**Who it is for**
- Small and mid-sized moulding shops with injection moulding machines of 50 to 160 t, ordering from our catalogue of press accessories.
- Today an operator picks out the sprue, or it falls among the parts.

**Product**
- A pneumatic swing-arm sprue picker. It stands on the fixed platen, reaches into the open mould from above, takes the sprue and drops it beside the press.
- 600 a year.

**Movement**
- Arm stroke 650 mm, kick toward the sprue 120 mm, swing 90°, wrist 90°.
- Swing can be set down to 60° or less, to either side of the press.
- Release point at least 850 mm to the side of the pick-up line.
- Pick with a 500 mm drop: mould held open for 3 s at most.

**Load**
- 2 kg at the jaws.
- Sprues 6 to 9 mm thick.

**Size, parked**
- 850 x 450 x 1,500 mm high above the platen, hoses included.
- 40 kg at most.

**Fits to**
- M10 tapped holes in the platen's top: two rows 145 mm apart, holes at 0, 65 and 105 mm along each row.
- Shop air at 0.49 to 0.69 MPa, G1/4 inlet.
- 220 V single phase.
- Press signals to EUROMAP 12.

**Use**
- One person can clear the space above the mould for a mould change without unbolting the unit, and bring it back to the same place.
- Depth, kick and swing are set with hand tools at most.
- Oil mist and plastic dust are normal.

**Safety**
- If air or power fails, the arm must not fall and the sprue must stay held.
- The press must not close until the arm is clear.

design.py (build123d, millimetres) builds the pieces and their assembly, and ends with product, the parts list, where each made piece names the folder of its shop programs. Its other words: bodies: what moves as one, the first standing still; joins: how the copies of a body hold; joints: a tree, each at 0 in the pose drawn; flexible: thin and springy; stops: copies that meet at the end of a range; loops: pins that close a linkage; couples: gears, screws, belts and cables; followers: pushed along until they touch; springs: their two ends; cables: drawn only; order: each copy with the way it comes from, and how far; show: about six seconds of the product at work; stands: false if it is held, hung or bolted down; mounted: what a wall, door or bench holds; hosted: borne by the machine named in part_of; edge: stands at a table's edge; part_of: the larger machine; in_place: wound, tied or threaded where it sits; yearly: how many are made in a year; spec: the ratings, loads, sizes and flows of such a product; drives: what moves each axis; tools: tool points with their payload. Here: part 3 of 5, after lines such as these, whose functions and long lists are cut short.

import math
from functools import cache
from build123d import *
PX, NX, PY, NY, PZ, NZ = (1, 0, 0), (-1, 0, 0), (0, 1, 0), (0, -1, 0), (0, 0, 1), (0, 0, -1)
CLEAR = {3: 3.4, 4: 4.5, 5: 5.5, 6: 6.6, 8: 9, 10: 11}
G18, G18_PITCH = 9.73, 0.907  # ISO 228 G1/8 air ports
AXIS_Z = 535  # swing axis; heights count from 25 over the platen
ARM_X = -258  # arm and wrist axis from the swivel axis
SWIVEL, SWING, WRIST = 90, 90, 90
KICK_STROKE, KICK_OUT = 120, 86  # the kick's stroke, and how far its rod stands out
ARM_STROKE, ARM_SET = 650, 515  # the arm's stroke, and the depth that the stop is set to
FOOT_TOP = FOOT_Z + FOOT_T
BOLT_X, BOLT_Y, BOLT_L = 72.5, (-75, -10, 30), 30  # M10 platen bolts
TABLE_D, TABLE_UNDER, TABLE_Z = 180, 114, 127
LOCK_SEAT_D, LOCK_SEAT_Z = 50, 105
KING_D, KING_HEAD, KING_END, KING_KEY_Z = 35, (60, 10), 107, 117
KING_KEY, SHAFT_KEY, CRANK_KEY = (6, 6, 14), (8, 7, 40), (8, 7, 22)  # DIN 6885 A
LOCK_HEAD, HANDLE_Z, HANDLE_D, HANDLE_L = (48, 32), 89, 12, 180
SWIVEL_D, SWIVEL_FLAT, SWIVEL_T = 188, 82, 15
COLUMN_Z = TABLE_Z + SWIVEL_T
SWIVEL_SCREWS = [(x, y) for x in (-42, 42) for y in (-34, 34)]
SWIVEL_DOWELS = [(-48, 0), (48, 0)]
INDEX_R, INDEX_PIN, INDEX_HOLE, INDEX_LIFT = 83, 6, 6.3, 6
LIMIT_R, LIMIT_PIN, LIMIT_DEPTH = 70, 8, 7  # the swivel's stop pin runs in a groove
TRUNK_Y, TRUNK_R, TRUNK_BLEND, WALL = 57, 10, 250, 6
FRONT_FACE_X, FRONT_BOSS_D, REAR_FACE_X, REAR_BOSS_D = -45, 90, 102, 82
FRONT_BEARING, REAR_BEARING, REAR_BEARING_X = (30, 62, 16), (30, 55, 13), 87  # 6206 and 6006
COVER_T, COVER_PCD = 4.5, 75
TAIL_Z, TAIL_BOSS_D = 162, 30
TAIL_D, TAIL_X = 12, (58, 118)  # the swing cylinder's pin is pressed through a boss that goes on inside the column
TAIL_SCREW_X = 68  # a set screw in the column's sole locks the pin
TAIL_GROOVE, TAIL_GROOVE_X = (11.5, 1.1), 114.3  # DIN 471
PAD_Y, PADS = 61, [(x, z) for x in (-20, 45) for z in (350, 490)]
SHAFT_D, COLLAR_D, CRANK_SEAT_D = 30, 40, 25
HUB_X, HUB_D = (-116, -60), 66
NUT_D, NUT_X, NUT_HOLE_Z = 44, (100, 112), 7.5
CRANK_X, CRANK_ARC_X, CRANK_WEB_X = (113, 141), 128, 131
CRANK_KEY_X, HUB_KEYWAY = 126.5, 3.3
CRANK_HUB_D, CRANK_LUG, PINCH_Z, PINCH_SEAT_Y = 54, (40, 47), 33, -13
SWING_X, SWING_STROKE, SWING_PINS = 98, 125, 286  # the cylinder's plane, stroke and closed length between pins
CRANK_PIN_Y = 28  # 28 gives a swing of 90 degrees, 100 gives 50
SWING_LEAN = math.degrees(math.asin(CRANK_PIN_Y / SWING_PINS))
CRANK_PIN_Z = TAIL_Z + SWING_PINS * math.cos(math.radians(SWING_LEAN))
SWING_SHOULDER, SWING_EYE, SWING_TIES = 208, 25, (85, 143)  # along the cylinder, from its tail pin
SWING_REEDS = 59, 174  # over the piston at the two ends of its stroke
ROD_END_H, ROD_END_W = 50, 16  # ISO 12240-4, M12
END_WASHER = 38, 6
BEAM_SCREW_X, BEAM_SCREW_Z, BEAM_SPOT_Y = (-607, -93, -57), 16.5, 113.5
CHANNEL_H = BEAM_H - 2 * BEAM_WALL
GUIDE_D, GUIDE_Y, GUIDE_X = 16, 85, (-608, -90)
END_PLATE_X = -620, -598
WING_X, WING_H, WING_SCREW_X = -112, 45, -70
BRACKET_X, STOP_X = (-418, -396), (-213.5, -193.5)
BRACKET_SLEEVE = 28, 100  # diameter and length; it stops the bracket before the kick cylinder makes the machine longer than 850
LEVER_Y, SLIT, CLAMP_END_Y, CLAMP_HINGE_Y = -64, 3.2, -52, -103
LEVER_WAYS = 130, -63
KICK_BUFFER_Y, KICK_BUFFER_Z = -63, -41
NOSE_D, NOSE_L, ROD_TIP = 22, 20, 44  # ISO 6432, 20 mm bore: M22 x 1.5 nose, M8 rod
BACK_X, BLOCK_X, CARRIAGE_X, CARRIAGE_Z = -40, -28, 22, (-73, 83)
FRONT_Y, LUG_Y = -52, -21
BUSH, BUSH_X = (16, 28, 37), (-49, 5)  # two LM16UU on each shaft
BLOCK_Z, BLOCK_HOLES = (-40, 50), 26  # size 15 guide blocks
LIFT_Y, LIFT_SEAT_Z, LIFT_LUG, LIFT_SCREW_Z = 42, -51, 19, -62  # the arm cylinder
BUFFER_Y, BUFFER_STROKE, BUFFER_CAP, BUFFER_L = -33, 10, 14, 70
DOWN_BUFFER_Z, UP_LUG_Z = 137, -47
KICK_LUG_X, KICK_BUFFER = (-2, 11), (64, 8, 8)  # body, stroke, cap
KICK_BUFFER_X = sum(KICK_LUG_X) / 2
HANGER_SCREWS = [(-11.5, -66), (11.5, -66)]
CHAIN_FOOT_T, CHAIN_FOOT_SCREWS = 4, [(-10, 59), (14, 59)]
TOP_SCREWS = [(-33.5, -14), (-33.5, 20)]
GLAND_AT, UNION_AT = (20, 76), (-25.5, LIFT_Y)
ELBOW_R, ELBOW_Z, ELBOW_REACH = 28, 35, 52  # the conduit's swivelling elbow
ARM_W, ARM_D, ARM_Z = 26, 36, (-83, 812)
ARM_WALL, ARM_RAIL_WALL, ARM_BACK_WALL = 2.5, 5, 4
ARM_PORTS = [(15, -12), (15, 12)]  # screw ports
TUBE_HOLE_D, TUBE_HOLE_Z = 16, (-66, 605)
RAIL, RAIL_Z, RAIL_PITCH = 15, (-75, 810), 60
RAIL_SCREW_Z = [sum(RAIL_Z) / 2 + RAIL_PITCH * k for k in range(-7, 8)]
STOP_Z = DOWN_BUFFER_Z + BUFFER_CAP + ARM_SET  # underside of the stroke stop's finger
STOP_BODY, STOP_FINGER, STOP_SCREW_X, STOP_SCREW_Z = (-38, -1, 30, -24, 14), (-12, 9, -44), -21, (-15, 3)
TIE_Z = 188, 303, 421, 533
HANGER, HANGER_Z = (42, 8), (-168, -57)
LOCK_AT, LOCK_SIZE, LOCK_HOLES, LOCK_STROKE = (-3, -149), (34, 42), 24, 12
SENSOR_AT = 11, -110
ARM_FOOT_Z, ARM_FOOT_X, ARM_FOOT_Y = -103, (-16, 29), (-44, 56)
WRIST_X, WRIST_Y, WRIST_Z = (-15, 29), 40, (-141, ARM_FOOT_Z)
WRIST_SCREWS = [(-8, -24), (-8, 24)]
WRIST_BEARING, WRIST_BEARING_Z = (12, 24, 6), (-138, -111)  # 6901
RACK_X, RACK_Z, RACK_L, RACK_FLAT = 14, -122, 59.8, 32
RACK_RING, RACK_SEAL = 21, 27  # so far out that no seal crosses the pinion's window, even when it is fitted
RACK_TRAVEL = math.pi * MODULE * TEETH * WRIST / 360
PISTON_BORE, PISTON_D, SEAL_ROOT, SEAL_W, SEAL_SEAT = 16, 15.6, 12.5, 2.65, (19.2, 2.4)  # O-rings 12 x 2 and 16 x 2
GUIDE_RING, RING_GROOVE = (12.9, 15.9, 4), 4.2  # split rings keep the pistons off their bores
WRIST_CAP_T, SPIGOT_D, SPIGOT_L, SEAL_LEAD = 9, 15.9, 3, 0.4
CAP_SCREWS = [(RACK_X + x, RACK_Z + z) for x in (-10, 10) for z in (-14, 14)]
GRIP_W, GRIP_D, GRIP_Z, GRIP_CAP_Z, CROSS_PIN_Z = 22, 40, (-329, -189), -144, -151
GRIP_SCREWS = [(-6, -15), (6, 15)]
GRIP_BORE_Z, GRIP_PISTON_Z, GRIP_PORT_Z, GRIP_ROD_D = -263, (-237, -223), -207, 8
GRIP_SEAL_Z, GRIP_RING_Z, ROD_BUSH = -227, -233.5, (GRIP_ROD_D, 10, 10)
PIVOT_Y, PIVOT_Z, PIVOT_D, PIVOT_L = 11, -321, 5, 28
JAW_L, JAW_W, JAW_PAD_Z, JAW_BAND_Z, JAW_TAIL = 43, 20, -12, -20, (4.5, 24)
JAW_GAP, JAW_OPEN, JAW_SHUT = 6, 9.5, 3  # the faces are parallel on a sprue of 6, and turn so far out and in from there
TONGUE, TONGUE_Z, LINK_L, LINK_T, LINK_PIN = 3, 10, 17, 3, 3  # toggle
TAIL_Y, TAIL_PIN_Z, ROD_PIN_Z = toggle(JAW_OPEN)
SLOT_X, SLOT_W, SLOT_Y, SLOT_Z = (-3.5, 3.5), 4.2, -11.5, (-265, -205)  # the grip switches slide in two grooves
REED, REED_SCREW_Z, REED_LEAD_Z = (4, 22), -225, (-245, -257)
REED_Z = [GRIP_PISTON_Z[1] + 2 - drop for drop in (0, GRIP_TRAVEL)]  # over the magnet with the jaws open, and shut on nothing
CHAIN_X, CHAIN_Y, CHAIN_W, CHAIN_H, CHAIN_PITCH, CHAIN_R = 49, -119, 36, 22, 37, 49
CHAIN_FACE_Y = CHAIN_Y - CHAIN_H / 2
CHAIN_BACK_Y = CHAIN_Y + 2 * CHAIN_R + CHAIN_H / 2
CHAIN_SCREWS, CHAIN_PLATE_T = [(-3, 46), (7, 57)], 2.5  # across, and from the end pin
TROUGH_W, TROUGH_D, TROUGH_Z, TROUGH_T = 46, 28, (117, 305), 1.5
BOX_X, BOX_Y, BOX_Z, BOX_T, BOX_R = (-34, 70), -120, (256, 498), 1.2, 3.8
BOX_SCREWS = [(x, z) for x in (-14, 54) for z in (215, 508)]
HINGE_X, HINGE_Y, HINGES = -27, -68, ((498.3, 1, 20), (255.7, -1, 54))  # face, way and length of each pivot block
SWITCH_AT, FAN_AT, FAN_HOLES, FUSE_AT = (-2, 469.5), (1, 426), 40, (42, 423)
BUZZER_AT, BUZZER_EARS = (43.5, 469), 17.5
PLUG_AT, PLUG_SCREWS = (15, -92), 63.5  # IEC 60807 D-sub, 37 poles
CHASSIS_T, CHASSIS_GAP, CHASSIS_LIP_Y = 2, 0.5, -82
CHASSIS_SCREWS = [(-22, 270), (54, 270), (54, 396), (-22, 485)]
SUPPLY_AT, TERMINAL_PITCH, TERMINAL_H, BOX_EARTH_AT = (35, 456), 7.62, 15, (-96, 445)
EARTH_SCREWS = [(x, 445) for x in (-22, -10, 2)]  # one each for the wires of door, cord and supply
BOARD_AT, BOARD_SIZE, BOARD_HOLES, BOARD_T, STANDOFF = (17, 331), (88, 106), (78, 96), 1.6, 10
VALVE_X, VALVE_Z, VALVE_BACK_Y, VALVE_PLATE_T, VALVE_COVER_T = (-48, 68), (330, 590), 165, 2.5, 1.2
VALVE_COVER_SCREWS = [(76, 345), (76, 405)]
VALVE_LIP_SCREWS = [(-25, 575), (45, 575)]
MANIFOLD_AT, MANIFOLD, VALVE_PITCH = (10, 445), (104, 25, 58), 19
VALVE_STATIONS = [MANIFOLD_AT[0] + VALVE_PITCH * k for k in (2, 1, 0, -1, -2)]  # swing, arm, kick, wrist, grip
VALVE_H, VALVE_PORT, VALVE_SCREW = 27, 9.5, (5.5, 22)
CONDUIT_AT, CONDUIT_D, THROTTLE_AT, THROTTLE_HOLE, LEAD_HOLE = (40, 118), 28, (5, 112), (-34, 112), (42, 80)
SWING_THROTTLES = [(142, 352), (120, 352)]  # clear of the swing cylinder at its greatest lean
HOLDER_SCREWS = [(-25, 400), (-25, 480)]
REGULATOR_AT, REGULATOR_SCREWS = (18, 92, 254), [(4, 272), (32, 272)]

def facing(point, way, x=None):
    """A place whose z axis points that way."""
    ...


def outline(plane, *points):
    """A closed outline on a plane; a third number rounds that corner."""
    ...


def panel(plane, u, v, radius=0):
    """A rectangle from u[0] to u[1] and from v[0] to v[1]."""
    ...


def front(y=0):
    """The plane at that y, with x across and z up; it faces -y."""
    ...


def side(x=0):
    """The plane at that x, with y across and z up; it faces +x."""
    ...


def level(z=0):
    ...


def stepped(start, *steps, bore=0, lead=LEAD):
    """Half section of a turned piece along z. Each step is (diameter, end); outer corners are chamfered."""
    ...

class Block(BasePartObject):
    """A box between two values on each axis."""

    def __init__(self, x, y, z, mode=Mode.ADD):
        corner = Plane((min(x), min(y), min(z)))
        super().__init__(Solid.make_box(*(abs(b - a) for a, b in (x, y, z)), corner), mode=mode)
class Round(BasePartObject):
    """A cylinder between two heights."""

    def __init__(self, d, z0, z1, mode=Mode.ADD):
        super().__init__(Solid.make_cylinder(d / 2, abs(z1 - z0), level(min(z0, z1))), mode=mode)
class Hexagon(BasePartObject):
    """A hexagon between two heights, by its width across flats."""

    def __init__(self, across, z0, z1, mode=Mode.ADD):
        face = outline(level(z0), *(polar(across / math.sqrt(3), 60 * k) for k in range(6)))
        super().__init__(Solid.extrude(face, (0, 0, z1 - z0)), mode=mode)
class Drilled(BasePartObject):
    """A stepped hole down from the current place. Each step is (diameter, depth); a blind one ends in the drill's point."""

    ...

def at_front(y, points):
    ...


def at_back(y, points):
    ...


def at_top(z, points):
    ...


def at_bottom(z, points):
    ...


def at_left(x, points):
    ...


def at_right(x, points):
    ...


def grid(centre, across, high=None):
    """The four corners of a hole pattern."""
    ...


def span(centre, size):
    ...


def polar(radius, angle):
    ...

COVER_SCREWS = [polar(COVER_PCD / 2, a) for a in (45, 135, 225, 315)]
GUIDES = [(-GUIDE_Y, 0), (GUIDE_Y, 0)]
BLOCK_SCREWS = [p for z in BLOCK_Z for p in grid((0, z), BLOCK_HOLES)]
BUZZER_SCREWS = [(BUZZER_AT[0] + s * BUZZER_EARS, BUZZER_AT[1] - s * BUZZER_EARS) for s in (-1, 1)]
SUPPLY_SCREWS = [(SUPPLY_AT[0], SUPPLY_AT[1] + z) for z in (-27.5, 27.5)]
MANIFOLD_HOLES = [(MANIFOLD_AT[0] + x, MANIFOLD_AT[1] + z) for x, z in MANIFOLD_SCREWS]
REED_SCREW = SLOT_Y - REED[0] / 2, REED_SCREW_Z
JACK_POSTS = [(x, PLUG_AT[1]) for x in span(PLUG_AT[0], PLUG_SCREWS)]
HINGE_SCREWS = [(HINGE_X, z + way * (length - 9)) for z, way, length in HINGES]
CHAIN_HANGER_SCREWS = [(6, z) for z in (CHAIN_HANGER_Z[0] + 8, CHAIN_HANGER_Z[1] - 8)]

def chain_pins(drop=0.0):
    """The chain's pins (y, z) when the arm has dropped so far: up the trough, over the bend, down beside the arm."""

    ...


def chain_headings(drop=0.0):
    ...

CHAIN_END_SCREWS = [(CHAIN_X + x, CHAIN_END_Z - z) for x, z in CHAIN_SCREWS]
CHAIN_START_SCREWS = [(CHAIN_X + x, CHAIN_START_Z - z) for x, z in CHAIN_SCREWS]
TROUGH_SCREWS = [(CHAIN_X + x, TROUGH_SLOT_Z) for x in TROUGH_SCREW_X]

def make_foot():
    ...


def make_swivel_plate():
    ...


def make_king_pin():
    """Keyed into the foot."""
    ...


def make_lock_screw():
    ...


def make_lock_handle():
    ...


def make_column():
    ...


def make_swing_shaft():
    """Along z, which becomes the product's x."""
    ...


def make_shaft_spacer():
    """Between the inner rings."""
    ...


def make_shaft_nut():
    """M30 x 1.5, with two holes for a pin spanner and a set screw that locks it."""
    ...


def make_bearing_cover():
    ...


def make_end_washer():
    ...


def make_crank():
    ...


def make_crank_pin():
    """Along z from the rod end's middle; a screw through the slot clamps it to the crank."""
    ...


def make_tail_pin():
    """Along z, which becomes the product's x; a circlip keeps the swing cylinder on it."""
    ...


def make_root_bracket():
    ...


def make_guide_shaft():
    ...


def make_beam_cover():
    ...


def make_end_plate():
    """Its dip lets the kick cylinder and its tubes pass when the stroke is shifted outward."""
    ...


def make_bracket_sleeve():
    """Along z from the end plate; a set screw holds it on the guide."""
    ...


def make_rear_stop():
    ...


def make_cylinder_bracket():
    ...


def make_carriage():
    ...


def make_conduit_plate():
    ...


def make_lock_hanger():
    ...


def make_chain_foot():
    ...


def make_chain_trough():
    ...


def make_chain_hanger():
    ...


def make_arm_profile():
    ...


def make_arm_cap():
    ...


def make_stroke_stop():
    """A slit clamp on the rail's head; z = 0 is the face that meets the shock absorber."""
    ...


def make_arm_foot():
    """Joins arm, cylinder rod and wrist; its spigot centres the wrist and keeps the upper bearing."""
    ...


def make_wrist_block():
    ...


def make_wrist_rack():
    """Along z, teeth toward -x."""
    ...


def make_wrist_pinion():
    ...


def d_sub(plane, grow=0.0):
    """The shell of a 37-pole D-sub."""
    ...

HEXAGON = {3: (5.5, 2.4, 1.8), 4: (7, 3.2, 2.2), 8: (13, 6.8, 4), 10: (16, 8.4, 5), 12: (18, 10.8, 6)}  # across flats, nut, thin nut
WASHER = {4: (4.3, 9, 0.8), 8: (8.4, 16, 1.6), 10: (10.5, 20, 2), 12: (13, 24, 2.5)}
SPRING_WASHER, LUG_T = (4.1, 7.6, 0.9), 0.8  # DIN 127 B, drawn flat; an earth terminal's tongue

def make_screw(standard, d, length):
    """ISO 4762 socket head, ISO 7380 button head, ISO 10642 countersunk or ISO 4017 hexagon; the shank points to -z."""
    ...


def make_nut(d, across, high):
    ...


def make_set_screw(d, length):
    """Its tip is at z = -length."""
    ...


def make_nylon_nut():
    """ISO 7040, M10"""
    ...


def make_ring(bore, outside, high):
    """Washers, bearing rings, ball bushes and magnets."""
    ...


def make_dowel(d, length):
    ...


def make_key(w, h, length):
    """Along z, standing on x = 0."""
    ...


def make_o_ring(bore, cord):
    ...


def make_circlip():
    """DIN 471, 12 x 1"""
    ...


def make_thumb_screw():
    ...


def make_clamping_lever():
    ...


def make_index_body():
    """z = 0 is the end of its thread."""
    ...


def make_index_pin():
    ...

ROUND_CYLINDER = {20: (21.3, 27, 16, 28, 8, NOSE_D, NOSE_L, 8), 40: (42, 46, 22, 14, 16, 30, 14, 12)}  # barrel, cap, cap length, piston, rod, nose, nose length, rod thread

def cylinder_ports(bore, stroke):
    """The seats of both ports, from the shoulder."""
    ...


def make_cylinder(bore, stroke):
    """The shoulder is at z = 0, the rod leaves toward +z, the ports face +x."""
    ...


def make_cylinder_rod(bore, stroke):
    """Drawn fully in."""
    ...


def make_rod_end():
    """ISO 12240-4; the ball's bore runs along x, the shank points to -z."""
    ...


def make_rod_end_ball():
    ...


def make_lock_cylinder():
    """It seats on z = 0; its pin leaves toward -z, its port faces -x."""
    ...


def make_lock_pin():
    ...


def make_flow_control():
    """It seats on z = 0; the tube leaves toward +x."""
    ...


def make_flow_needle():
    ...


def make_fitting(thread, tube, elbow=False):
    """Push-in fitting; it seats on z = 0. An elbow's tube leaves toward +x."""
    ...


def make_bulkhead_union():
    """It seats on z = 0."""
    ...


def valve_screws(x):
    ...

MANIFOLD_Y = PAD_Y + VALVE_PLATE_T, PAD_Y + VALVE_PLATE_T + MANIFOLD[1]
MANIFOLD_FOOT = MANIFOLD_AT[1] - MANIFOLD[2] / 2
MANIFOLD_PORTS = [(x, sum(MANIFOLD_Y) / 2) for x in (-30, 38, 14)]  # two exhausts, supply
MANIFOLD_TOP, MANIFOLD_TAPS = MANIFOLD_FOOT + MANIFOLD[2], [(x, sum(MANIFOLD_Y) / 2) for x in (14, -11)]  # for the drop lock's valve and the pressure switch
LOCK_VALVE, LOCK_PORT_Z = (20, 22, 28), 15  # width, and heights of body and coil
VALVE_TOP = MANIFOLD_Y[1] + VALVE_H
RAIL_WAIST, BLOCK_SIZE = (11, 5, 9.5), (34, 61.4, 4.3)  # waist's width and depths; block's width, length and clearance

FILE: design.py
def rail_section(z, play=0.0):
    w, (waist, a, b) = RAIL / 2 + play, RAIL_WAIST
    half = [(0, w), (b - RAIL + 1, w), (b - RAIL, waist / 2 + play), (a - RAIL + 0.2 + play, waist / 2 + play), (a - RAIL + play, w), (-RAIL - play, w)]
    return outline(level(z), *half, *((x, -y) for x, y in half[::-1]))


@cache
def make_rail():
    with BuildPart() as rail:
        extrude(rail_section(RAIL_Z[0]), RAIL_Z[1] - RAIL_Z[0])
        with Locations(at_left(-RAIL, [(0, z) for z in RAIL_SCREW_Z])):
            Drilled((7.5, 5.3), (CLEAR[4], RAIL))
    return rail.part


@cache
def make_guide_block():
    w, long, gap = BLOCK_SIZE
    with BuildPart() as block:
        Block((BLOCK_X, -gap), span(0, w), span(0, 40))
        Block((BLOCK_X + 0.5, -gap), span(0, w - 1), span(0, long))
        extrude(rail_section(0, 0.04), long, both=True, mode=Mode.SUBTRACT)
        with Locations(at_left(BLOCK_X, grid((0, 0), BLOCK_HOLES))):
            Drilled((4, 6))
    return block.part


@cache
def make_absorber(length, stroke, ends=1):
    """M12 x 1; its mouth is at z = 0."""
    with BuildPart() as body:
        revolve(stepped(-length, (12, 0)))
        with Locations([Location(), facing((0, 0, -length), NZ)][:ends]):
            Drilled((3.7, 3))
            Round(8.06, -stroke - 6, -3, mode=Mode.SUBTRACT)
    return body.part


@cache
def make_absorber_plunger(stroke, cap, d):
    """Drawn fully in."""
    with BuildPart() as plunger:
        revolve(stepped(-stroke - 6, (7, -stroke - 3), (3.5, 0), (d, cap), lead=1.5 * (d > 12)))
    return plunger.part


@cache
def make_proximity_switch():
    """M12 x 1; it senses toward -z from z = 0."""
    with BuildPart() as switch:
        revolve(stepped(0, (10.5, 2), (12, 30), (11, 34)))
    return switch.part


@cache
def make_proximity_cap():
    with BuildPart() as cap:
        revolve(stepped(34, (15, 42), (7, 48), lead=1))
    return cap.part


@cache
def make_barrel_switch():
    """A reed switch that lies on the swing cylinder's barrel, at its -x side."""
    with BuildPart() as switch:
        with Locations((-ROUND_CYLINDER[40][0] / 2 - 3, 0, 0)):
            Round(6, -11, 11)
    return switch.part


@cache
def make_reed_switch():
    """It lies on y = 0 and senses at z = 0."""
    with BuildPart() as switch:
        Block(span(0, REED[0]), (-REED[0], 0), span(0, REED[1]))
    return switch.part


@cache
def make_cable_tie(big, small=0, thickness=1, wide=4.8):
    """Round one thing, and a thinner one at its -x side."""
    r = big / 2
    with BuildPart() as tie:
        for grow, mode in ((thickness, Mode.ADD), (0, Mode.SUBTRACT)):
            with BuildSketch():
                Circle(r + grow)
                if small:
                    a = math.degrees(math.acos((r - small / 2) / (r + small / 2)))
                    (x, y), (u, v), c = polar(r + grow, a), polar(small / 2 + grow, a), -r - small / 2
                    add(outline(Plane.XY, (-x, y), (c - u, v), (c - u, -v), (-x, -y)))
                    with Locations((c, 0)):
                        Circle(small / 2 + grow)
            extrude(amount=wide / 2, both=True, mode=mode)
        Block((-r - small - 4.5, -r - small - thickness / 2), (-2.5, 2.5), span(0, wide + 2.2))
    return tie.part


# ---------------------------------------------------------------- cable carriers
CHAIN_BEND, CHAIN_WALL = 47, 2


@cache
def make_chain_link(socket=True, stud=True):
    """Pins along x at z = 0 and one pitch up; it bends toward +y. An end link has a screw plate in place of one pin."""
    h, w, t, p = CHAIN_H / 2, CHAIN_W / 2, CHAIN_WALL, CHAIN_PITCH
    with BuildPart() as link:
        for x, pin, other, wanted in ((w - t, 0, p, socket), (w - 2 * t - 0.2, p, 0, stud)):  # outer and inner cheek
            way = 1 if other else -1
            if wanted:
                with BuildSketch(side(x)):
                    with Locations((0, pin)):
                        Circle(h)
                    add(outline(Plane.XY, (-h, pin), (h, pin), (h, other - way * 13), (0, other - way * 0.3), (-h, other - way * 0.3)))
                    with Locations((0, other)):
                        Circle(h + 0.4, mode=Mode.SUBTRACT)
                extrude(amount=t)
        Block((w - 2 * t - 0.2, w), (-h, h), span(p / 2, 9))
        Block((0, w - t), (h - t, h), span(p / 2, 9))  # crossbar
        Block((0, w - t), (-h, t - h), span(p / 2, 9))
        Block((0, w - 2 * t - 0.6), (-h, t - h), (1, p - 1))  # cover
        if stud:
            with Locations(at_right(w - t - 0.2, [(0, p)])):
                Round(8, 0, t + 0.2)
        if socket:
            with Locations(at_right(w, [(0, 0)])):
                Drilled((8.5, t))
        mirror(about=Plane.YZ)
        if not (socket and stud):
            pin, way = (0, 1) if socket else (p, -1)
            Block(span(0, CHAIN_W - 4 * t - 1.2), (-h, CHAIN_PLATE_T - h), (p / 2, pin + way * 64))
            with Locations(at_front(-h, [(x, pin + way * z) for x, z in CHAIN_SCREWS])):
                Drilled((CLEAR[4], CHAIN_PLATE_T))
    return link.part


@cache
def make_conduit_gland():
    """M32 x 1.5; it seats on z = 0."""
    with BuildPart() as gland:
        revolve(stepped(-11, (32, 0), (35, 10), (38, 28), lead=1))
        Hexagon(36, 0, 7)
        with Locations((0, 0, 28)):
            Drilled((CONDUIT_D + 0.5, 20), (26, 39))
    return gland.part


@cache
def make_conduit_elbow():
    """M32 x 1.5, with a swivel; it seats on z = 0 and its mouth faces +y."""
    rise = ELBOW_Z - ELBOW_R
    with BuildPart() as elbow:
        revolve(stepped(-11, (32, 0), (35, rise), bore=26))
        Hexagon(36, 0, rise - 1)
        Round(26, 0, rise, mode=Mode.SUBTRACT)
        with BuildSketch(level(rise)):
            Circle(16.5)
            Circle(13, mode=Mode.SUBTRACT)
        revolve(axis=Axis((0, ELBOW_R, rise), NX), revolution_arc=90)
        with Locations(facing((0, 0, ELBOW_Z), PY)):
            Round(38, ELBOW_R, ELBOW_REACH)
            Round(26, ELBOW_R, ELBOW_REACH, mode=Mode.SUBTRACT)
            Round(CONDUIT_D + 0.5, ELBOW_REACH - 20, ELBOW_REACH, mode=Mode.SUBTRACT)
    return elbow.part


@cache
def make_cable_gland():
    with BuildPart() as gland:
        revolve(stepped(-8, (16, 0), (15, 5.5), (21, 25), lead=2))
        Hexagon(19, 0, 3.5)
        Round(8, -8, 25, mode=Mode.SUBTRACT)
    return gland.part


@cache
def make_grommet(hole, wall):
    """In a wall from z = 0 down."""
    with BuildPart() as grommet:
        revolve(stepped(-wall - 2, (hole + 1.2, -wall), (hole, 0), (hole + 3, 2), bore=hole - 3.5, lead=0))
    return grommet.part


# ---------------------------------------------------------------- electrics; a panel's outer face is at z = 0
@cache
def make_rocker_switch():
    with BuildPart() as switch:
        Block(span(0, 25), span(0, 31), (0, 2.2))
        Block(span(0, 21.9), span(0, 28.4), (-17, 0))
        extrude(outline(side(), (-12, 2.2), (12, 2.2), (12, 6), (0, 3.6), (-12, 3)), 9.5, both=True)
        for s in (-1, 1):  # snap wings and tabs
            extrude(outline(side(), (s * 14.1, -BOX_T), (s * 14.9, -BOX_T), (s * 14.1, -9)), 4, both=True)
            for y in (0, -10):
                Block(span(s * 5.5, 6.3), span(y, 0.8), (-26, -17))
    return switch.part


@cache
def make_tab_sleeve():
    """A fully insulated receptacle on one of the switch's tabs."""
    with BuildPart() as sleeve:
        extrude(panel(level(-28), span(0, 9), span(0, 4.5), 1), 11)
        Round(4.4, -35, -28)
        Block(span(0, 6.3), span(0, 0.75), (-26.5, -17), mode=Mode.SUBTRACT)
        Round(2.6, -35, -27, mode=Mode.SUBTRACT)
    return sleeve.part


@cache
def make_fan():
    with BuildPart() as fan:
        extrude(panel(level(), span(0, 50), span(0, 50), 4), 10)
        Round(47.5, 0, 10, mode=Mode.SUBTRACT)
        Round(22, 0, 9.5)
        with PolarLocations(0, 4, 45):
            Block((0, 24.5), (-1, 1), (8, 9.5))
        with Locations([Rot(0, 0, 360 / 7 * k) * Pos(16, 0, 4) * Rot(28, 0, 0) for k in range(7)]):
            Box(13, 9, 0.8)
        with Locations(at_top(10, grid((0, 0), FAN_HOLES))):
            Drilled((CLEAR[3], 10))
    return fan.part


@cache
def make_buzzer():
    """It seats on z = 0, behind the panel."""
    with BuildPart() as buzzer:
        Round(30, 0, 15)
        with BuildSketch():
            SlotCenterToCenter(2 * math.sqrt(2) * BUZZER_EARS, 7.5, rotation=45)
        extrude(amount=2)
        with Locations(at_top(2, [(s * BUZZER_EARS, s * BUZZER_EARS) for s in (-1, 1)])):
            Drilled((CLEAR[3], 2))
        Round(4, 0, 3, mode=Mode.SUBTRACT)
    return buzzer.part


@cache
def make_fuse_holder():
    """It goes in from behind, with its nut in front."""
    with BuildPart() as holder:
        revolve(stepped(-22, (11.5, -BOX_T - 3), (16, -BOX_T), (12, 6), (10.5, 13)))
        for x in (-3, 3):
            Block(span(x, 0.6), span(0, 4), (-27, -22))
    return holder.part


@cache
def make_fuse_boot():
    """Over the holder's tabs."""
    with BuildPart() as boot:
        revolve(stepped(-31, (14.5, -8), lead=1))
        Round(11.1, -29.5, -8, mode=Mode.SUBTRACT)
        with Locations(at_front(-7.25, [(x, -25) for x in (-3, 3)])):
            Drilled((2.6, 4))
    return boot.part


@cache
def make_power_supply():
    """It seats on z = 0."""
    with BuildPart() as supply:
        Block(span(0, 51), (-25, 39), (0, 28))
        Block(span(0, 51), (-39, -25), (0, 6))
        Block(span(0, 40), (-39, -25), (6, 20))
        with Locations(at_front(-39, [(TERMINAL_PITCH * k, TERMINAL_H) for k in range(-2, 3)])):
            Drilled((3, 9))
        with Locations(at_top(28, [(9 * i - 13.5, 8 * j - 13) for i in range(4) for j in range(6)])):
            Drilled((4, 1))
        with Locations(at_bottom(0, [(x - SUPPLY_AT[0], z - SUPPLY_AT[1]) for x, z in SUPPLY_SCREWS])):
            Drilled((3, 5))
    return supply.part


@cache
def make_ring_terminal():
    with BuildPart() as terminal:
        Round(8, 0, LUG_T)
        Block((-2, 2), (-9, 0), (0, LUG_T))
        with Locations(facing((0, -7, 2.3), NY)):
            Round(4.6, 0, 10)
        Round(4.3, 0, LUG_T, mode=Mode.SUBTRACT)
    return terminal.part


LEAD_PLUG = 8, 9, 14  # a four-pole plug and its socket in a lead: width, height and the length of each


@cache
def make_lead_plug():
    """Plugged into its socket and latched; they part at z = 0."""
    w, h, long = LEAD_PLUG
    with BuildPart() as plug:
        for s in (-1, 1):
            extrude(panel(level(0.2 * s), span(0, w), span(0, h), 1), s * (long - 0.2))
        extrude(panel(level(), span(0, w - 2), span(0, h - 2)), 0.2, both=True)
        extrude(outline(side(), (h / 2, 5), (h / 2 + 1.2, 5), (h / 2 + 1.2, -6), (h / 2 + 0.1, -6), (h / 2 + 0.1, 2), (h / 2, 2)), 1.5, both=True)  # latch
        Round(4, -long, long, mode=Mode.SUBTRACT)
    return plug.part


@cache
def make_d_sub_socket():
    """z = 0 is the box's outer face; the shell points to -z."""
    with BuildPart() as socket:
        extrude(panel(level(BOX_T), span(0, 69.4), span(0, 12.5), 1), 3)
        extrude(d_sub(level(-4.8)), 16)
        with Locations(at_top(BOX_T + 3, [(x, 0) for x in span(0, PLUG_SCREWS)])):
            Drilled((3, 3))
    return socket.part


@cache
def make_jack_post():
    with BuildPart() as post:
        Round(3, -5, 0)
        Hexagon(4.8, 0, 5)
        Round(3, 1, 5, mode=Mode.SUBTRACT)
    return post.part


@cache
def make_d_sub_plug():
    """Same origin as its socket."""
    w = PLUG_SCREWS / 2
    with BuildPart() as plug:
        half = [(w + 4, -5), (w + 4, -22, 2), (w - 5, -24), (10, -36, 4), (8, -42)]
        extrude(outline(front(), *half, *((-p[0], *p[1:]) for p in half[::-1])), 8, both=True)
        extrude(d_sub(level(-5), 0.6), 4.6)
        extrude(d_sub(level(-4.9), 0.05), 4.6, mode=Mode.SUBTRACT)
        revolve(outline(Plane.XZ, (0, -42), (7.5, -42), (6, -58), (0, -58)))
        with Locations(at_top(-5, [(x, 0) for x in span(0, PLUG_SCREWS)])):
            Drilled((CLEAR[3], 17))
            Round(7.4, -30, -17, mode=Mode.SUBTRACT)
        Round(10, -58, -40, mode=Mode.SUBTRACT)
    return plug.part


@cache
def make_plug_screw():
    with BuildPart() as screw:
        revolve(stepped(-20.4, (3, 0), (6, 22), lead=0.3))
    return screw.part

@cache
def make_box_hinge(length):
    """A pivot block; its pin points to -z from z = 0."""
    deep = -TRUNK_Y - HINGE_Y
    with BuildPart() as hinge:
        extrude(outline(level(), (-5, deep), (-5, -5, 4.9), (5, -5, 4.9), (5, deep)), length)
        Round(4, -4, 0)
        with Locations(at_front(-5, [(0, length - 9)])):
            Drilled((7.5, 4.5), (CLEAR[4], deep + 5))
    return hinge.part


# ---------------------------------------------------------------- where the pieces stand
PLATEN = Pos(0, 0, BOLT_L - 2 - FOOT_TOP)  # heights count from 25 over the press's platen; the bolts reach down into it
BEAM = Pos(0, 0, AXIS_Z)
ARM = Pos(ARM_X, 0, AXIS_Z)
SWING_CYLINDER = Pos(SWING_X, 0, TAIL_Z) * Rot(-SWING_LEAN, 0, 0) * Pos(0, 0, SWING_SHOULDER)
KICK_CYLINDER = facing((BRACKET_X[0], 0, AXIS_Z), PX, PZ)
ARM_CYLINDER = ARM * facing((0, LIFT_Y, LIFT_SEAT_Z), NZ, NX)
LOCK_CYLINDER = ARM * facing((LOCK_AT[0], FRONT_Y - HANGER[1], LOCK_AT[1]), NY, PX)
ROD_END = SWING_CYLINDER * Pos(0, 0, SWING_PINS - SWING_SHOULDER)
SHAFT = facing((0, 0, AXIS_Z), PX, NZ)
CRANK_PIN = facing((SWING_X, CRANK_PIN_Y, CRANK_PIN_Z), PX, PY)
INDEX = Pos(-INDEX_R, 0, TABLE_Z + 0.5)
SENSOR = ARM * facing((SENSOR_AT[0], FRONT_Y + 1, SENSOR_AT[1]), NY)
UP_ABSORBER = ARM * facing((0, BUFFER_Y, ARM_Z[0] + BUFFER_CAP), NZ)
DOWN_ABSORBER = ARM * Pos(0, BUFFER_Y, DOWN_BUFFER_Z)
KICK_ABSORBER = ARM * facing((KICK_BUFFER_X + KICK_BUFFER[0] / 2, KICK_BUFFER_Y, KICK_BUFFER_Z), PX)
FRONT_STOP_X = ARM_X - KICK_OUT + KICK_BUFFER_X - KICK_BUFFER[0] / 2 - KICK_BUFFER[2]
RACK = ARM * facing((RACK_X, -RACK_TRAVEL / 2, RACK_Z), PY, PX)
WRIST_CAPS = [ARM * Pos(RACK_X, 0, RACK_Z) * Rot(turn, 0, 0) * Pos(0, WRIST_Y, 0) for turn in (0, 180)]
JAWS = [ARM * Rot(0, 0, turn) * Pos(0, PIVOT_Y, PIVOT_Z) * Rot(JAW_OPEN, 0, 0) for turn in (0, 180)]
PLUG = Pos(*PLUG_AT, BOX_Z[0])
TAIL_PIN = facing((0, 0, TAIL_Z), PX, PY)
BOX_EARTH = facing((BOX_X[0] + BOX_T, *BOX_EARTH_AT), PX, PY)
BOX_INSIDE_Y, CHASSIS_Y = BOX_Y + BOX_T, -TRUNK_Y - CHASSIS_T
EARTH_LUGS = [facing((x, CHASSIS_Y, z), NY, PX) for x, z in EARTH_SCREWS] + [BOX_EARTH]
MAINS_SWITCH, FUSE_HOLDER = (facing((x, BOX_Y, z), NY, PX) for x, z in (SWITCH_AT, FUSE_AT))
SLEEVES = [MAINS_SWITCH * Pos(x, y, 0) for x in (-5.5, 5.5) for y in (-10, 0)]  # neutral in and out, live in and out
LOCK_OUTLET = Pos(*MANIFOLD_TAPS[0], MANIFOLD_TOP) * facing((LOCK_VALVE[0] / 2, 0, LOCK_PORT_Z), PX)
BEARING_X = FRONT_FACE_X, REAR_BEARING_X
LEVER_X = sum(BRACKET_X) / 2, sum(STOP_X) / 2
CHAIN = [ARM * Pos(CHAIN_X, y, z) * Rot(-a, 0, 0) for (y, z), a in zip(chain_pins(), chain_headings() + [180])]
GLANDS = [Pos(*CONDUIT_AT, VALVE_Z[1]), ARM * Pos(*GLAND_AT, CARRIAGE_Z[1] + 3)]
VALVES = [facing((x, MANIFOLD_Y[1], MANIFOLD_AT[1]), PY, NX) for x in VALVE_STATIONS]
VALVE_PORTS = [valve * Pos(0, s * VALVE_PORT, VALVE_H) for valve in VALVES for s in (1, -1)]


def on(frame, places):
    return [frame * p for p in places]


def flow_controls(cylinder, bore, stroke, *outlets):
    return [cylinder * facing(port, PX, way) for port, way in zip(cylinder_ports(bore, stroke), outlets)]


SWING_ELBOWS = flow_controls(SWING_CYLINDER, 40, SWING_STROKE, PY, PY)
SWING_SWITCHES, LEAD_TIES = ([SWING_CYLINDER * Pos(0, 0, z - SWING_SHOULDER) * Rot(0, 0, 235) for z in row] for row in (SWING_REEDS, SWING_TIES))
FLOW_CONTROLS = flow_controls(KICK_CYLINDER, 20, KICK_STROKE, NZ, PZ) + flow_controls(ARM_CYLINDER, 20, ARM_STROKE, PY, PZ)
COVER_HOLES = [(x, z) for x in BEAM_SCREW_X for z in (-BEAM_SCREW_Z, BEAM_SCREW_Z)]
# Plugs in the sensors' leads, each pointing toward its sensor: one at the gripper; two behind the carriage and three in the valve box
LEAD_PLUGS = [ARM * facing((31, -22, -191), NZ, PX), ARM * facing((-18, 90, 46), NX, PY), ARM * facing((21, 38, 16), NZ, PX)] + [facing((x, 77, 350), NZ, PX) for x in (-32, -20, -8)]
TUBE_TIES = [ARM * facing(at, aim, (aim[2], 0, -aim[0])) for at, aim in (((-64, -58, -79), (-1, -4, -10)), ((-64, -68, -109), (2, -3, -10)), ((-58, -75, -135), (4, -2, -8)))]
WRAP_TIES = [ARM * facing(at, aim) for at, aim in (((-10, -80, 46), (10, -4, 7)), ((24, -100, 74), (8, -4, 8)), ((42, 0, -84), (4, 0, -10)))]

SCREWS = {  # standard, thread, length, places
    "Platen bolt": ("ISO4017", 10, BOLT_L, at_top(FOOT_TOP + 2, [(-BOLT_X, BOLT_Y[2]), (BOLT_X, BOLT_Y[0])])),
    "Swivel screw": ("ISO4762", 8, 20, at_bottom(TABLE_Z + 9, SWIVEL_SCREWS)),
    "Bearing cover screw": ("ISO10642", 4, 12, on(BEAM, at_left(FRONT_FACE_X - COVER_T, COVER_SCREWS))),
    "Shaft end screw": ("ISO10642", 8, 25, on(BEAM, at_left(HUB_X[0] - END_WASHER[1], [(0, 0)]) + at_right(CRANK_X[1] + END_WASHER[1], [(0, 0)]))),
    "Pinch screw": ("ISO4762", 6, 30, on(BEAM, at_front(PINCH_SEAT_Y, [(sum(CRANK_X) / 2, PINCH_Z)]))),
    "Crank pin screw": ("ISO7380", 10, 25, at_right(CRANK_X[1] + 2, [(CRANK_PIN_Y, CRANK_PIN_Z)])),
    "Root screw": ("ISO4762", 8, 35, on(BEAM, at_right(WING_SCREW_X, GUIDES))),
    "End plate screw": ("ISO4762", 8, 20, on(BEAM, at_left(END_PLATE_X[0] + 8, GUIDES))),
    "Beam screw": ("ISO7380", 6, 16, on(BEAM, at_front(-BEAM_SPOT_Y, COVER_HOLES) + at_back(BEAM_SPOT_Y, COVER_HOLES))),
    "Front stop screw": ("ISO4017", 8, 40, on(BEAM, at_right(FRONT_STOP_X - 5.3, [(KICK_BUFFER_Y, KICK_BUFFER_Z)]))),
    "Block screw": ("ISO4762", 4, 12, on(ARM, at_left(BACK_X + 4.5, BLOCK_SCREWS))),
    "Conduit plate screw": ("ISO4762", 5, 12, on(ARM, at_top(CARRIAGE_Z[1] + 3, TOP_SCREWS))),
    "Hanger screw": ("ISO7380", 5, 16, on(ARM, at_front(FRONT_Y - HANGER[1], HANGER_SCREWS))),
    "Lock cylinder screw": ("ISO4762", 4, 45, on(LOCK_CYLINDER, at_top(LOCK_SIZE[1] - 4.5, grid((0, 0), LOCK_HOLES)))),
    "Chain foot screw": ("ISO7380", 5, 12, on(ARM, at_front(FRONT_Y - CHAIN_FOOT_T, CHAIN_FOOT_SCREWS))),
    "Trough screw": ("ISO7380", 4, 10, on(ARM, at_front(CHAIN_FACE_Y - TROUGH_T, TROUGH_SCREWS))),
    "Chain screw": ("ISO7380", 4, 8, on(ARM, at_front(CHAIN_FACE_Y - TROUGH_T, CHAIN_START_SCREWS) + at_back(CHAIN_BACK_Y + 2, CHAIN_END_SCREWS))),
    "Chain hanger screw": ("ISO7380", 4, 6, on(ARM, at_right(ARM_W + 2, CHAIN_HANGER_SCREWS))),
    "Rail screw": ("ISO4762", 4, 16, on(ARM, at_left(5.3 - RAIL, [(0, z) for z in RAIL_SCREW_Z]))),
    "Arm cap screw": ("ISO7380", 5, 16, on(ARM, at_top(ARM_Z[1] + 3, ARM_PORTS))),
    "Stop screw": ("ISO4762", 6, 30, on(ARM, at_front(-STOP_BODY[2] / 2, [(STOP_SCREW_X, STOP_Z + z) for z in STOP_SCREW_Z]))),
    "Arm foot screw": ("ISO4762", 5, 30, on(ARM, at_bottom(ARM_FOOT_Z + 6, ARM_PORTS))),
    "Wrist screw": ("ISO4762", 5, 40, on(ARM, at_bottom(WRIST_Z[0] + 8, WRIST_SCREWS))),
    "Wrist cap screw": ("ISO4762", 4, 12, on(ARM, at_back(WRIST_Y + WRIST_CAP_T - 4.5, CAP_SCREWS) + at_front(4.5 - WRIST_Y - WRIST_CAP_T, CAP_SCREWS))),
    "Gripper screw": ("ISO4762", 4, 45, on(ARM, at_top(GRIP_CAP_Z - 8, GRIP_SCREWS))),
    "Box screw": ("ISO7380", 5, 10, at_front(-TRUNK_Y - BOX_T, BOX_SCREWS)),
    "Hinge screw": ("ISO4762", 4, 20, at_front(HINGE_Y - 0.5, HINGE_SCREWS)),
    "Chassis screw": ("ISO7380", 4, 10, at_front(CHASSIS_Y, CHASSIS_SCREWS)),
    "Earth screw": ("ISO4762", 4, 12, at_front(CHASSIS_Y - LUG_T - SPRING_WASHER[2], EARTH_SCREWS)),
    "Box earth screw": ("ISO7380", 4, 8, at_left(BOX_X[0], [BOX_EARTH_AT])),
    "Supply screw": ("ISO10642", 3, 6, at_back(-TRUNK_Y, SUPPLY_SCREWS)),
    "Board screw": ("ISO7380", 3, 8, at_front(CHASSIS_Y - STANDOFF - BOARD_T, grid(BOARD_AT, *BOARD_HOLES))),
    "Fan screw": ("ISO7380", 3, 16, at_front(BOX_Y, grid(FAN_AT, FAN_HOLES))),
    "Buzzer screw": ("ISO7380", 3, 8, at_front(BOX_Y, BUZZER_SCREWS)),
    "Valve plate screw": ("ISO4762", 6, 12, at_back(MANIFOLD_Y[0], PADS)),
    "Manifold screw": ("ISO4762", 4, 25, at_back(MANIFOLD_Y[1] - 4.5, MANIFOLD_HOLES)),
    "Valve screw": ("ISO4762", 3, 30, at_back(VALVE_TOP - 3, [p for x in VALVE_STATIONS for p in valve_screws(x)])),
    "Valve cover screw": ("ISO7380", 4, 6, at_left(VALVE_X[0], VALVE_COVER_SCREWS) + at_right(VALVE_X[1], VALVE_COVER_SCREWS) + at_back(VALVE_BACK_Y, VALVE_LIP_SCREWS)),
    "Holder screw": ("ISO7380", 4, 8, at_back(VALVE_BACK_Y + VALVE_COVER_T, HOLDER_SCREWS)),
    "Regulator screw": ("ISO4762", 5, 60, at_back(REGULATOR_AT[1] + 15, REGULATOR_SCREWS)),
}
PLACES = {name: row[3] for name, row in SCREWS.items()} | {
    "Platen washer": [p * Pos(0, 0, -2) for p in SCREWS["Platen bolt"][3]],
    "Swivel dowel": at_top(COLUMN_Z - 12, SWIVEL_DOWELS),
    "End washer": [p * Pos(0, 0, -END_WASHER[1]) for p in SCREWS["Shaft end screw"][3]],
    "Crank pin washer": [CRANK_PIN * Pos(0, 0, z) for z in (CRANK_X[1] - SWING_X, -ROD_END_W / 2 - 2)],
    "Flow control": FLOW_CONTROLS,
    "Flow needle": FLOW_CONTROLS,
    "Swing elbow": SWING_ELBOWS,
    "Throttle": [Pos(*THROTTLE_AT, VALVE_Z[1])] + [facing((VALVE_X[1], *p), PX, PZ) for p in SWING_THROTTLES],
    "Swing switch": SWING_SWITCHES,
    "Switch band": SWING_SWITCHES,
    "Swing tie": LEAD_TIES,
    "Locking screw": [SHAFT * facing((0, SHAFT_D / 2 + 6, NUT_X[0] + NUT_HOLE_Z), PY), ARM * facing((NOSE_D / 2 + 6, LIFT_Y, LIFT_SCREW_Z), PX), facing((TAIL_SCREW_X, 0, TAIL_Z - TAIL_D / 2 - 6), NZ),
                      BEAM * facing((END_PLATE_X[1] + BRACKET_SLEEVE[1] / 2, GUIDE_Y, GUIDE_D / 2 + 6), PZ)],
    "Chain nut": on(ARM, at_back(CHAIN_FACE_Y + CHAIN_FOOT_T, TROUGH_SCREWS) + at_back(CHAIN_FACE_Y + CHAIN_PLATE_T, CHAIN_START_SCREWS) + at_front(CHAIN_BACK_Y - CHAIN_PLATE_T, CHAIN_END_SCREWS)),
    "Guide shaft": on(BEAM, at_right(GUIDE_X[0], GUIDES)),
    "Beam cover": [BEAM * Rot(turn, 0, 0) for turn in (180, 0)],
    "Clamping lever": [Pos(x, LEVER_Y, AXIS_Z + CHANNEL_H / 2 - 0.5) * Rot(0, 0, way) for x, way in zip(LEVER_X, LEVER_WAYS)],
    "Ball bush": [ARM * p for x in BUSH_X for p in at_right(x, GUIDES)],
    "Guide block": [ARM * Pos(0, 0, z) for z in BLOCK_Z],
    "Rod nut": [ARM * facing((BACK_X, 0, 0), NX), ARM * Pos(0, LIFT_Y, ARM_Z[0])],
    "Arm absorber": [UP_ABSORBER, DOWN_ABSORBER],
    "Arm absorber plunger": [UP_ABSORBER, DOWN_ABSORBER * Pos(0, 0, BUFFER_STROKE)],
    "Kick absorber plunger": [KICK_ABSORBER, KICK_ABSORBER * facing((0, 0, -KICK_BUFFER[0] - KICK_BUFFER[1]), NZ)],
    "Lock nut": on(ARM, at_top(UP_LUG_Z, [(0, BUFFER_Y)]) + at_top(CARRIAGE_Z[1], [(0, BUFFER_Y)]) + at_right(KICK_LUG_X[1], [(KICK_BUFFER_Y, KICK_BUFFER_Z)])
                   + at_front(FRONT_Y - HANGER[1], [SENSOR_AT]) + at_bottom(CARRIAGE_Z[1], [UNION_AT])) + at_bottom(VALVE_Z[1] - VALVE_PLATE_T, [THROTTLE_AT]) + at_front(BOX_Y, [FUSE_AT])
    + at_left(VALVE_X[1] - VALVE_COVER_T, SWING_THROTTLES),
    "Cylinder tie": [ARM * Pos(0, LIFT_Y, z) for z in TIE_Z],
    "Kick tie": [facing((x, 0, AXIS_Z), PX, NZ) for x in (-502, -494)],
    "Chain link": CHAIN[:-1],
    "Gland nut": [p * facing((0, 0, -t), NZ) for p, t in zip(GLANDS, (VALVE_PLATE_T, 3))],
    "Wrist inner ring": [ARM * Pos(0, 0, z) for z in WRIST_BEARING_Z],
    "Wrist outer ring": [ARM * Pos(0, 0, z) for z in WRIST_BEARING_Z],
    "Wrist cap": WRIST_CAPS,
    "Piston seal": [RACK * Pos(0, 0, z) for z in (-RACK_SEAL, RACK_SEAL)] + [ARM * Pos(0, 0, GRIP_SEAL_Z)],
    "Guide ring": [p * Pos(0, 0, z - GUIDE_RING[2] / 2) * Rot(0, 0, 90) for p, z in ((RACK, -RACK_RING), (RACK, RACK_RING), (ARM, GRIP_RING_Z))],
    "Cap seal": [p * facing((0, -SEAL_SEAT[1] / 2, 0), PY) for p in WRIST_CAPS] + [ARM * Pos(0, 0, GRIP_Z[1] - SEAL_SEAT[1] / 2)],
    "Wrist flow control": [ARM * facing((WRIST_X[1], s * (WRIST_Y + WRIST_CAP_T / 2), RACK_Z), PX, NZ) for s in (1, -1)],
    "Small elbow": [ARM * facing((0, GRIP_D / 2, GRIP_PORT_Z), PY, NZ)],
    "Jaw": JAWS,
    "Jaw pivot": [p * facing((-PIVOT_L / 2, 0, 0), PX) for p in JAWS],
    "Toggle pin": [p * facing((-4, *JAW_TAIL), PX) for p in JAWS] + [ARM * facing((-4, 0, ROD_PIN_Z), PX)],
    "Toggle link": [ARM * Rot(0, 0, turn) * facing((TONGUE / 2 + 0.1, 0, ROD_PIN_Z), PX, (0, TAIL_Y, TAIL_PIN_Z - ROD_PIN_Z)) for turn in (0, 180)],
    "Grip switch": [ARM * Pos(x, SLOT_Y, z) for x, z in zip(SLOT_X, REED_Z)],
    "Switch screw": [ARM * facing((s * (SLOT_X[1] + REED[0] / 2 + 5), *REED_SCREW), (s, 0, 0)) for s in (-1, 1)],
    "Earth terminal": EARTH_LUGS,
    "Earth washer": [p * Pos(0, 0, LUG_T) for p in EARTH_LUGS],
    "Tab sleeve": SLEEVES,
    "Lead plug": LEAD_PLUGS,
    "Tube tie": TUBE_TIES,
    "Wrap tie": WRAP_TIES,
    "Clinch nut": at_front(PAD_Y, MANIFOLD_HOLES) + at_right(VALVE_X[0] + VALVE_COVER_T + VALVE_PLATE_T, VALVE_COVER_SCREWS) + at_left(VALVE_X[1] - VALVE_COVER_T - VALVE_PLATE_T, VALVE_COVER_SCREWS)
    + at_front(VALVE_BACK_Y - VALVE_COVER_T - VALVE_PLATE_T, VALVE_LIP_SCREWS),
    "Standoff": at_front(-TRUNK_Y, grid(BOARD_AT, *BOARD_HOLES)),
    "Panel nut": at_back(BOX_INSIDE_Y + 10, grid(FAN_AT, FAN_HOLES)) + at_back(BOX_INSIDE_Y + 2, BUZZER_SCREWS),
    "Jack post": at_bottom(BOX_Z[0], JACK_POSTS),
    "Plug screw": at_bottom(BOX_Z[0] - 22, JACK_POSTS),
    "Valve": VALVES,
    "Large fitting": VALVE_PORTS[:6] + [LOCK_OUTLET],
    "Small fitting": VALVE_PORTS[6:9],
    "Silencer": at_bottom(MANIFOLD_FOOT, MANIFOLD_PORTS[:2]),
    "Air elbow": [facing((REGULATOR_AT[0] + s * 20, *REGULATOR_AT[1:]), (s, 0, 0), way) for s, way in ((1, PY), (-1, PZ))],
    "Arm grommet": on(ARM, at_right(ARM_W, [(0, z) for z in TUBE_HOLE_Z])),
    "Holder nut": at_front(VALVE_BACK_Y - VALVE_COVER_T, HOLDER_SCREWS),
}


def screws(name):
    standard, d, length, places = SCREWS[name]
    return [PLATEN * p * make_screw(standard, d, length) for p in places]


def placed(name, piece):
    return [PLATEN * p * piece for p in PLACES[name]]


if __name__ == "__main__":
    assembly = Compound(children=[
        PLATEN * make_foot(),  # Foot-1
        *placed("Platen washer", make_ring(*WASHER[10])),  # Platen washer
        *screws("Platen bolt"),  # Platen bolt
        PLATEN * Pos(*polar(LIMIT_R, SWIVEL / 2), TABLE_Z - 12) * make_dowel(LIMIT_PIN, 18),  # Swivel stop pin-1
        PLATEN * Pos(0, 0, COLUMN_Z) * make_king_pin(),  # King pin-1
        PLATEN * Pos(KING_D / 2 - 3.5, 0, KING_KEY_Z) * make_key(*KING_KEY),  # King pin key-1
        PLATEN * Pos(0, 0, LOCK_SEAT_Z) * make_lock_screw(),  # Lock screw-1
        PLATEN * facing((0, 0, HANDLE_Z), PY) * make_lock_handle(),  # Lock handle-1
        PLATEN * facing((0, 0, HANDLE_Z - HANDLE_D / 2 - 10), NZ) * make_set_screw(8, 10),  # Handle screw-1
        PLATEN * Pos(0, 0, TABLE_Z) * make_swivel_plate(),  # Swivel plate-1
        *placed("Swivel dowel", make_dowel(8, 24)),  # Swivel dowel
        *screws("Swivel screw"),  # Swivel screw
        PLATEN * make_column(),  # Column-1
        PLATEN * INDEX * make_index_body(),  # Index plunger-1
        PLATEN * INDEX * Rot(0, 0, 55) * make_index_pin(),  # Index pin-1

        PLATEN * SHAFT * Pos(0, 0, BEARING_X[0]) * make_ring(40.1, *FRONT_BEARING[1:]),  # Front outer ring-1
        PLATEN * SHAFT * Pos(0, 0, BEARING_X[0]) * make_ring(SHAFT_D, 40, FRONT_BEARING[2]),  # Front inner ring-1
        PLATEN * SHAFT * Pos(0, 0, BEARING_X[1]) * make_ring(38.1, *REAR_BEARING[1:]),  # Rear outer ring-1
        PLATEN * SHAFT * Pos(0, 0, BEARING_X[1]) * make_ring(SHAFT_D, 38, REAR_BEARING[2]),  # Rear inner ring-1
        PLATEN * facing((FRONT_FACE_X, 0, AXIS_Z), NX, PY) * make_bearing_cover(),  # Bearing cover-1
        *screws("Bearing cover screw"),  # Bearing cover screw
        PLATEN * SHAFT * make_swing_shaft(),  # Swing shaft-1
        PLATEN * SHAFT * Pos(0, 0, FRONT_FACE_X + FRONT_BEARING[2]) * make_shaft_spacer(),  # Shaft spacer-1
        PLATEN * SHAFT * Pos(0, 0, NUT_X[0]) * make_shaft_nut(),  # Shaft nut-1
        *placed("Locking screw", make_set_screw(6, 6)),  # Locking screw
        PLATEN * SHAFT * Pos((SHAFT_D - SHAFT_KEY[1] - 1) / 2, 0, sum(HUB_X) / 2) * make_key(*SHAFT_KEY),  # Root key-1
        PLATEN * SHAFT * Pos((CRANK_SEAT_D - CRANK_KEY[1] - 1) / 2, 0, CRANK_KEY_X) * make_key(*CRANK_KEY),  # Crank key-1
        PLATEN * BEAM * make_crank(),  # Crank-1
        *screws("Pinch screw"),  # Pinch screw
        *placed("End washer", make_end_washer()),  # End washer
        *screws("Shaft end screw"),  # Shaft end screw
        PLATEN * CRANK_PIN * make_crank_pin(),  # Crank pin-1
        *placed("Crank pin washer", make_ring(*WASHER[10])),  # Crank pin washer
        *screws("Crank pin screw"),  # Crank pin screw
        PLATEN * CRANK_PIN * facing((0, 0, -ROD_END_W / 2 - 2), NZ) * make_nylon_nut(),  # Crank pin nut-1
        PLATEN * SWING_CYLINDER * make_cylinder(40, SWING_STROKE),  # Swing cylinder-1
        PLATEN * SWING_CYLINDER * make_cylinder_rod(40, SWING_STROKE),  # Swing rod-1
        PLATEN * ROD_END * facing((0, 0, -ROD_END_H), NZ) * make_nut(12, *HEXAGON[12][::2]),  # Rod end nut-1
        PLATEN * ROD_END * make_rod_end(),  # Rod end-1
        PLATEN * ROD_END * make_rod_end_ball(),  # Rod end ball-1
        PLATEN * TAIL_PIN * make_tail_pin(),  # Tail pin-1
        PLATEN * TAIL_PIN * Pos(0, 0, SWIVEL_FLAT) * make_ring(*WASHER[12]),  # Seat washer-1
        PLATEN * TAIL_PIN * Pos(0, 0, TAIL_GROOVE_X - WASHER[12][2] - 0.1) * make_ring(*WASHER[12]),  # Tail washer-1
        PLATEN * TAIL_PIN * Pos(0, 0, TAIL_GROOVE_X + 0.05) * make_circlip(),  # Tail circlip-1
        *placed("Swing switch", make_barrel_switch()),  # Swing switch
        *placed("Switch band", make_cable_tie(ROUND_CYLINDER[40][0], 6, 0.4)),  # Switch band
        *placed("Swing tie", make_cable_tie(ROUND_CYLINDER[40][0], 3)),  # Swing tie
        *placed("Swing elbow", make_fitting(G18, 6, True)),  # Swing elbow
        *placed("Flow control", make_flow_control()),  # Flow control
        *placed("Flow needle", make_flow_needle()),  # Flow needle

        PLATEN * BEAM * make_root_bracket(),  # Root bracket-1
        *placed("Guide shaft", make_guide_shaft()),  # Guide shaft
        *screws("Root screw"),  # Root screw
        PLATEN * BEAM * make_end_plate(),  # End plate-1
        PLATEN * BEAM * facing((END_PLATE_X[1], GUIDE_Y, 0), PX, PZ) * make_bracket_sleeve(),  # Bracket sleeve-1
        *screws("End plate screw"),  # End plate screw
        *placed("Beam cover", make_beam_cover()),  # Beam cover
        *screws("Beam screw"),  # Beam screw
        PLATEN * BEAM * Pos(STOP_X[0], 0, 0) * make_rear_stop(),  # Rear stop-1
        PLATEN * BEAM * Pos(BRACKET_X[0], 0, 0) * make_cylinder_bracket(),  # Cylinder bracket-1
        *placed("Clamping lever", make_clamping_lever()),  # Clamping lever
        *screws("Front stop screw"),  # Front stop screw
        PLATEN * BEAM * facing((BRACKET_X[1], KICK_BUFFER_Y, KICK_BUFFER_Z), PX) * make_nut(8, *HEXAGON[8][:2]),  # Front stop nut-1
        PLATEN * BEAM * Pos(BRACKET_X[1] - 8, 0, NOSE_D / 2 + 25) * make_thumb_screw(),  # Thumb screw-1
        PLATEN * KICK_CYLINDER * make_cylinder(20, KICK_STROKE),  # Kick cylinder-1
        PLATEN * KICK_CYLINDER * Pos(0, 0, KICK_OUT) * make_cylinder_rod(20, KICK_STROKE),  # Kick rod-1
        *placed("Rod nut", make_nut(8, *HEXAGON[8][::2])),  # Rod nut

        PLATEN * ARM * make_carriage(),  # Carriage-1
        *placed("Ball bush", make_ring(GUIDE_D + 0.02, *BUSH[1:])),  # Ball bush
        *placed("Guide block", make_guide_block()),  # Guide block
        *screws("Block screw"),  # Block screw
        PLATEN * KICK_ABSORBER * make_absorber(*KICK_BUFFER[:2], 2),  # Kick absorber-1
        *placed("Kick absorber plunger", make_absorber_plunger(*KICK_BUFFER[1:], 10)),  # Kick absorber plunger
        *placed("Arm absorber", make_absorber(BUFFER_L, BUFFER_STROKE)),  # Arm absorber
        *placed("Arm absorber plunger", make_absorber_plunger(BUFFER_STROKE, BUFFER_CAP, 15)),  # Arm absorber plunger
        *placed("Lock nut", make_nut(12, 14, 4)),  # Lock nut
        PLATEN * DOWN_ABSORBER * Pos(0, 0, -7) * make_nut(12, 15, 7),  # Stop collar-1
        PLATEN * ARM * Pos(0, 0, CARRIAGE_Z[1]) * make_conduit_plate(),  # Conduit plate-1
        *screws("Conduit plate screw"),  # Conduit plate screw
        PLATEN * ARM * Pos(*UNION_AT, CARRIAGE_Z[1] + 3) * make_bulkhead_union(),  # Bulkhead union-1
        PLATEN * GLANDS[0] * make_conduit_gland(),  # Conduit gland-1
        PLATEN * GLANDS[1] * make_conduit_elbow(),  # Conduit elbow-1
        *placed("Gland nut", make_nut(32, 38, 6)),  # Gland nut
        PLATEN * ARM_CYLINDER * make_cylinder(20, ARM_STROKE),  # Arm cylinder-1
        PLATEN * ARM_CYLINDER * make_cylinder_rod(20, ARM_STROKE),  # Arm rod-1

        *placed("Cylinder tie", make_cable_tie(ROUND_CYLINDER[20][0], 6)),  # Cylinder tie
        *placed("Kick tie", make_cable_tie(ROUND_CYLINDER[20][0], 12.5)),  # Kick tie
        *placed("Tube tie", make_cable_tie(6, 3, wide=2.5)),  # Tube tie
        *placed("Wrap tie", make_cable_tie(12, wide=2.5)),  # Wrap tie
        *placed("Lead plug", make_lead_plug()),  # Lead plug
        PLATEN * ARM * make_lock_hanger(),  # Lock hanger-1
        *screws("Hanger screw"),  # Hanger screw
        PLATEN * LOCK_CYLINDER * make_lock_cylinder(),  # Lock cylinder-1
        PLATEN * LOCK_CYLINDER * make_lock_pin(),  # Lock pin-1
        *screws("Lock cylinder screw"),  # Lock cylinder screw
        PLATEN * LOCK_CYLINDER * facing((-LOCK_SIZE[0] / 2, 0, 19), NX) * make_fitting(5, 6),  # Lock fitting-1
        PLATEN * SENSOR * make_proximity_switch(),  # Proximity switch-1
        PLATEN * SENSOR * make_proximity_cap(),  # Proximity switch cap-1
        PLATEN * ARM * make_chain_foot(),  # Chain foot-1
        *screws("Chain foot screw"),  # Chain foot screw
        PLATEN * ARM * make_chain_trough(),  # Chain trough-1
        *screws("Trough screw"),  # Trough screw
        *screws("Chain screw"),  # Chain screw
        *placed("Chain nut", make_nut(4, *HEXAGON[4][:2])),  # Chain nut
        PLATEN * CHAIN[0] * Pos(0, 0, -CHAIN_PITCH) * make_chain_link(socket=False),  # Chain start-1
        *placed("Chain link", make_chain_link()),  # Chain link
        PLATEN * CHAIN[-1] * make_chain_link(stud=False),  # Chain end-1

        PLATEN * ARM * make_arm_profile(),  # Arm profile-1
        *placed("Arm grommet", make_grommet(TUBE_HOLE_D, ARM_BACK_WALL)),  # Arm grommet
        PLATEN * ARM * make_rail(),  # Rail-1
        *screws("Rail screw"),  # Rail screw
        PLATEN * ARM * Pos(0, 0, ARM_Z[1]) * make_arm_cap(),  # Arm cap-1
        *screws("Arm cap screw"),  # Arm cap screw
        PLATEN * ARM * make_chain_hanger(),  # Chain hanger-1
        *screws("Chain hanger screw"),  # Chain hanger screw
        PLATEN * ARM * Pos(0, 0, STOP_Z) * make_stroke_stop(),  # Stroke stop-1
        *screws("Stop screw"),  # Stop screw
        PLATEN * ARM * make_arm_foot(),  # Arm foot-1
        *screws("Arm foot screw"),  # Arm foot screw

        PLATEN * ARM * make_wrist_block(),  # Wrist block-1
        *screws("Wrist screw"),  # Wrist screw
        *placed("Wrist outer ring", make_ring(15.9, *WRIST_BEARING[1:])),  # Wrist outer ring
        *placed("Wrist inner ring", make_ring(WRIST_BEARING[0], 15.8, WRIST_BEARING[2])),  # Wrist inner ring
        PLATEN * ARM * Rot(0, 0, -WRIST / 2) * make_wrist_pinion(),  # Wrist pinion-1
        PLATEN * RACK * make_wrist_rack(),  # Wrist rack-1
        *placed("Piston seal", make_o_ring(12, 2)),  # Piston seal
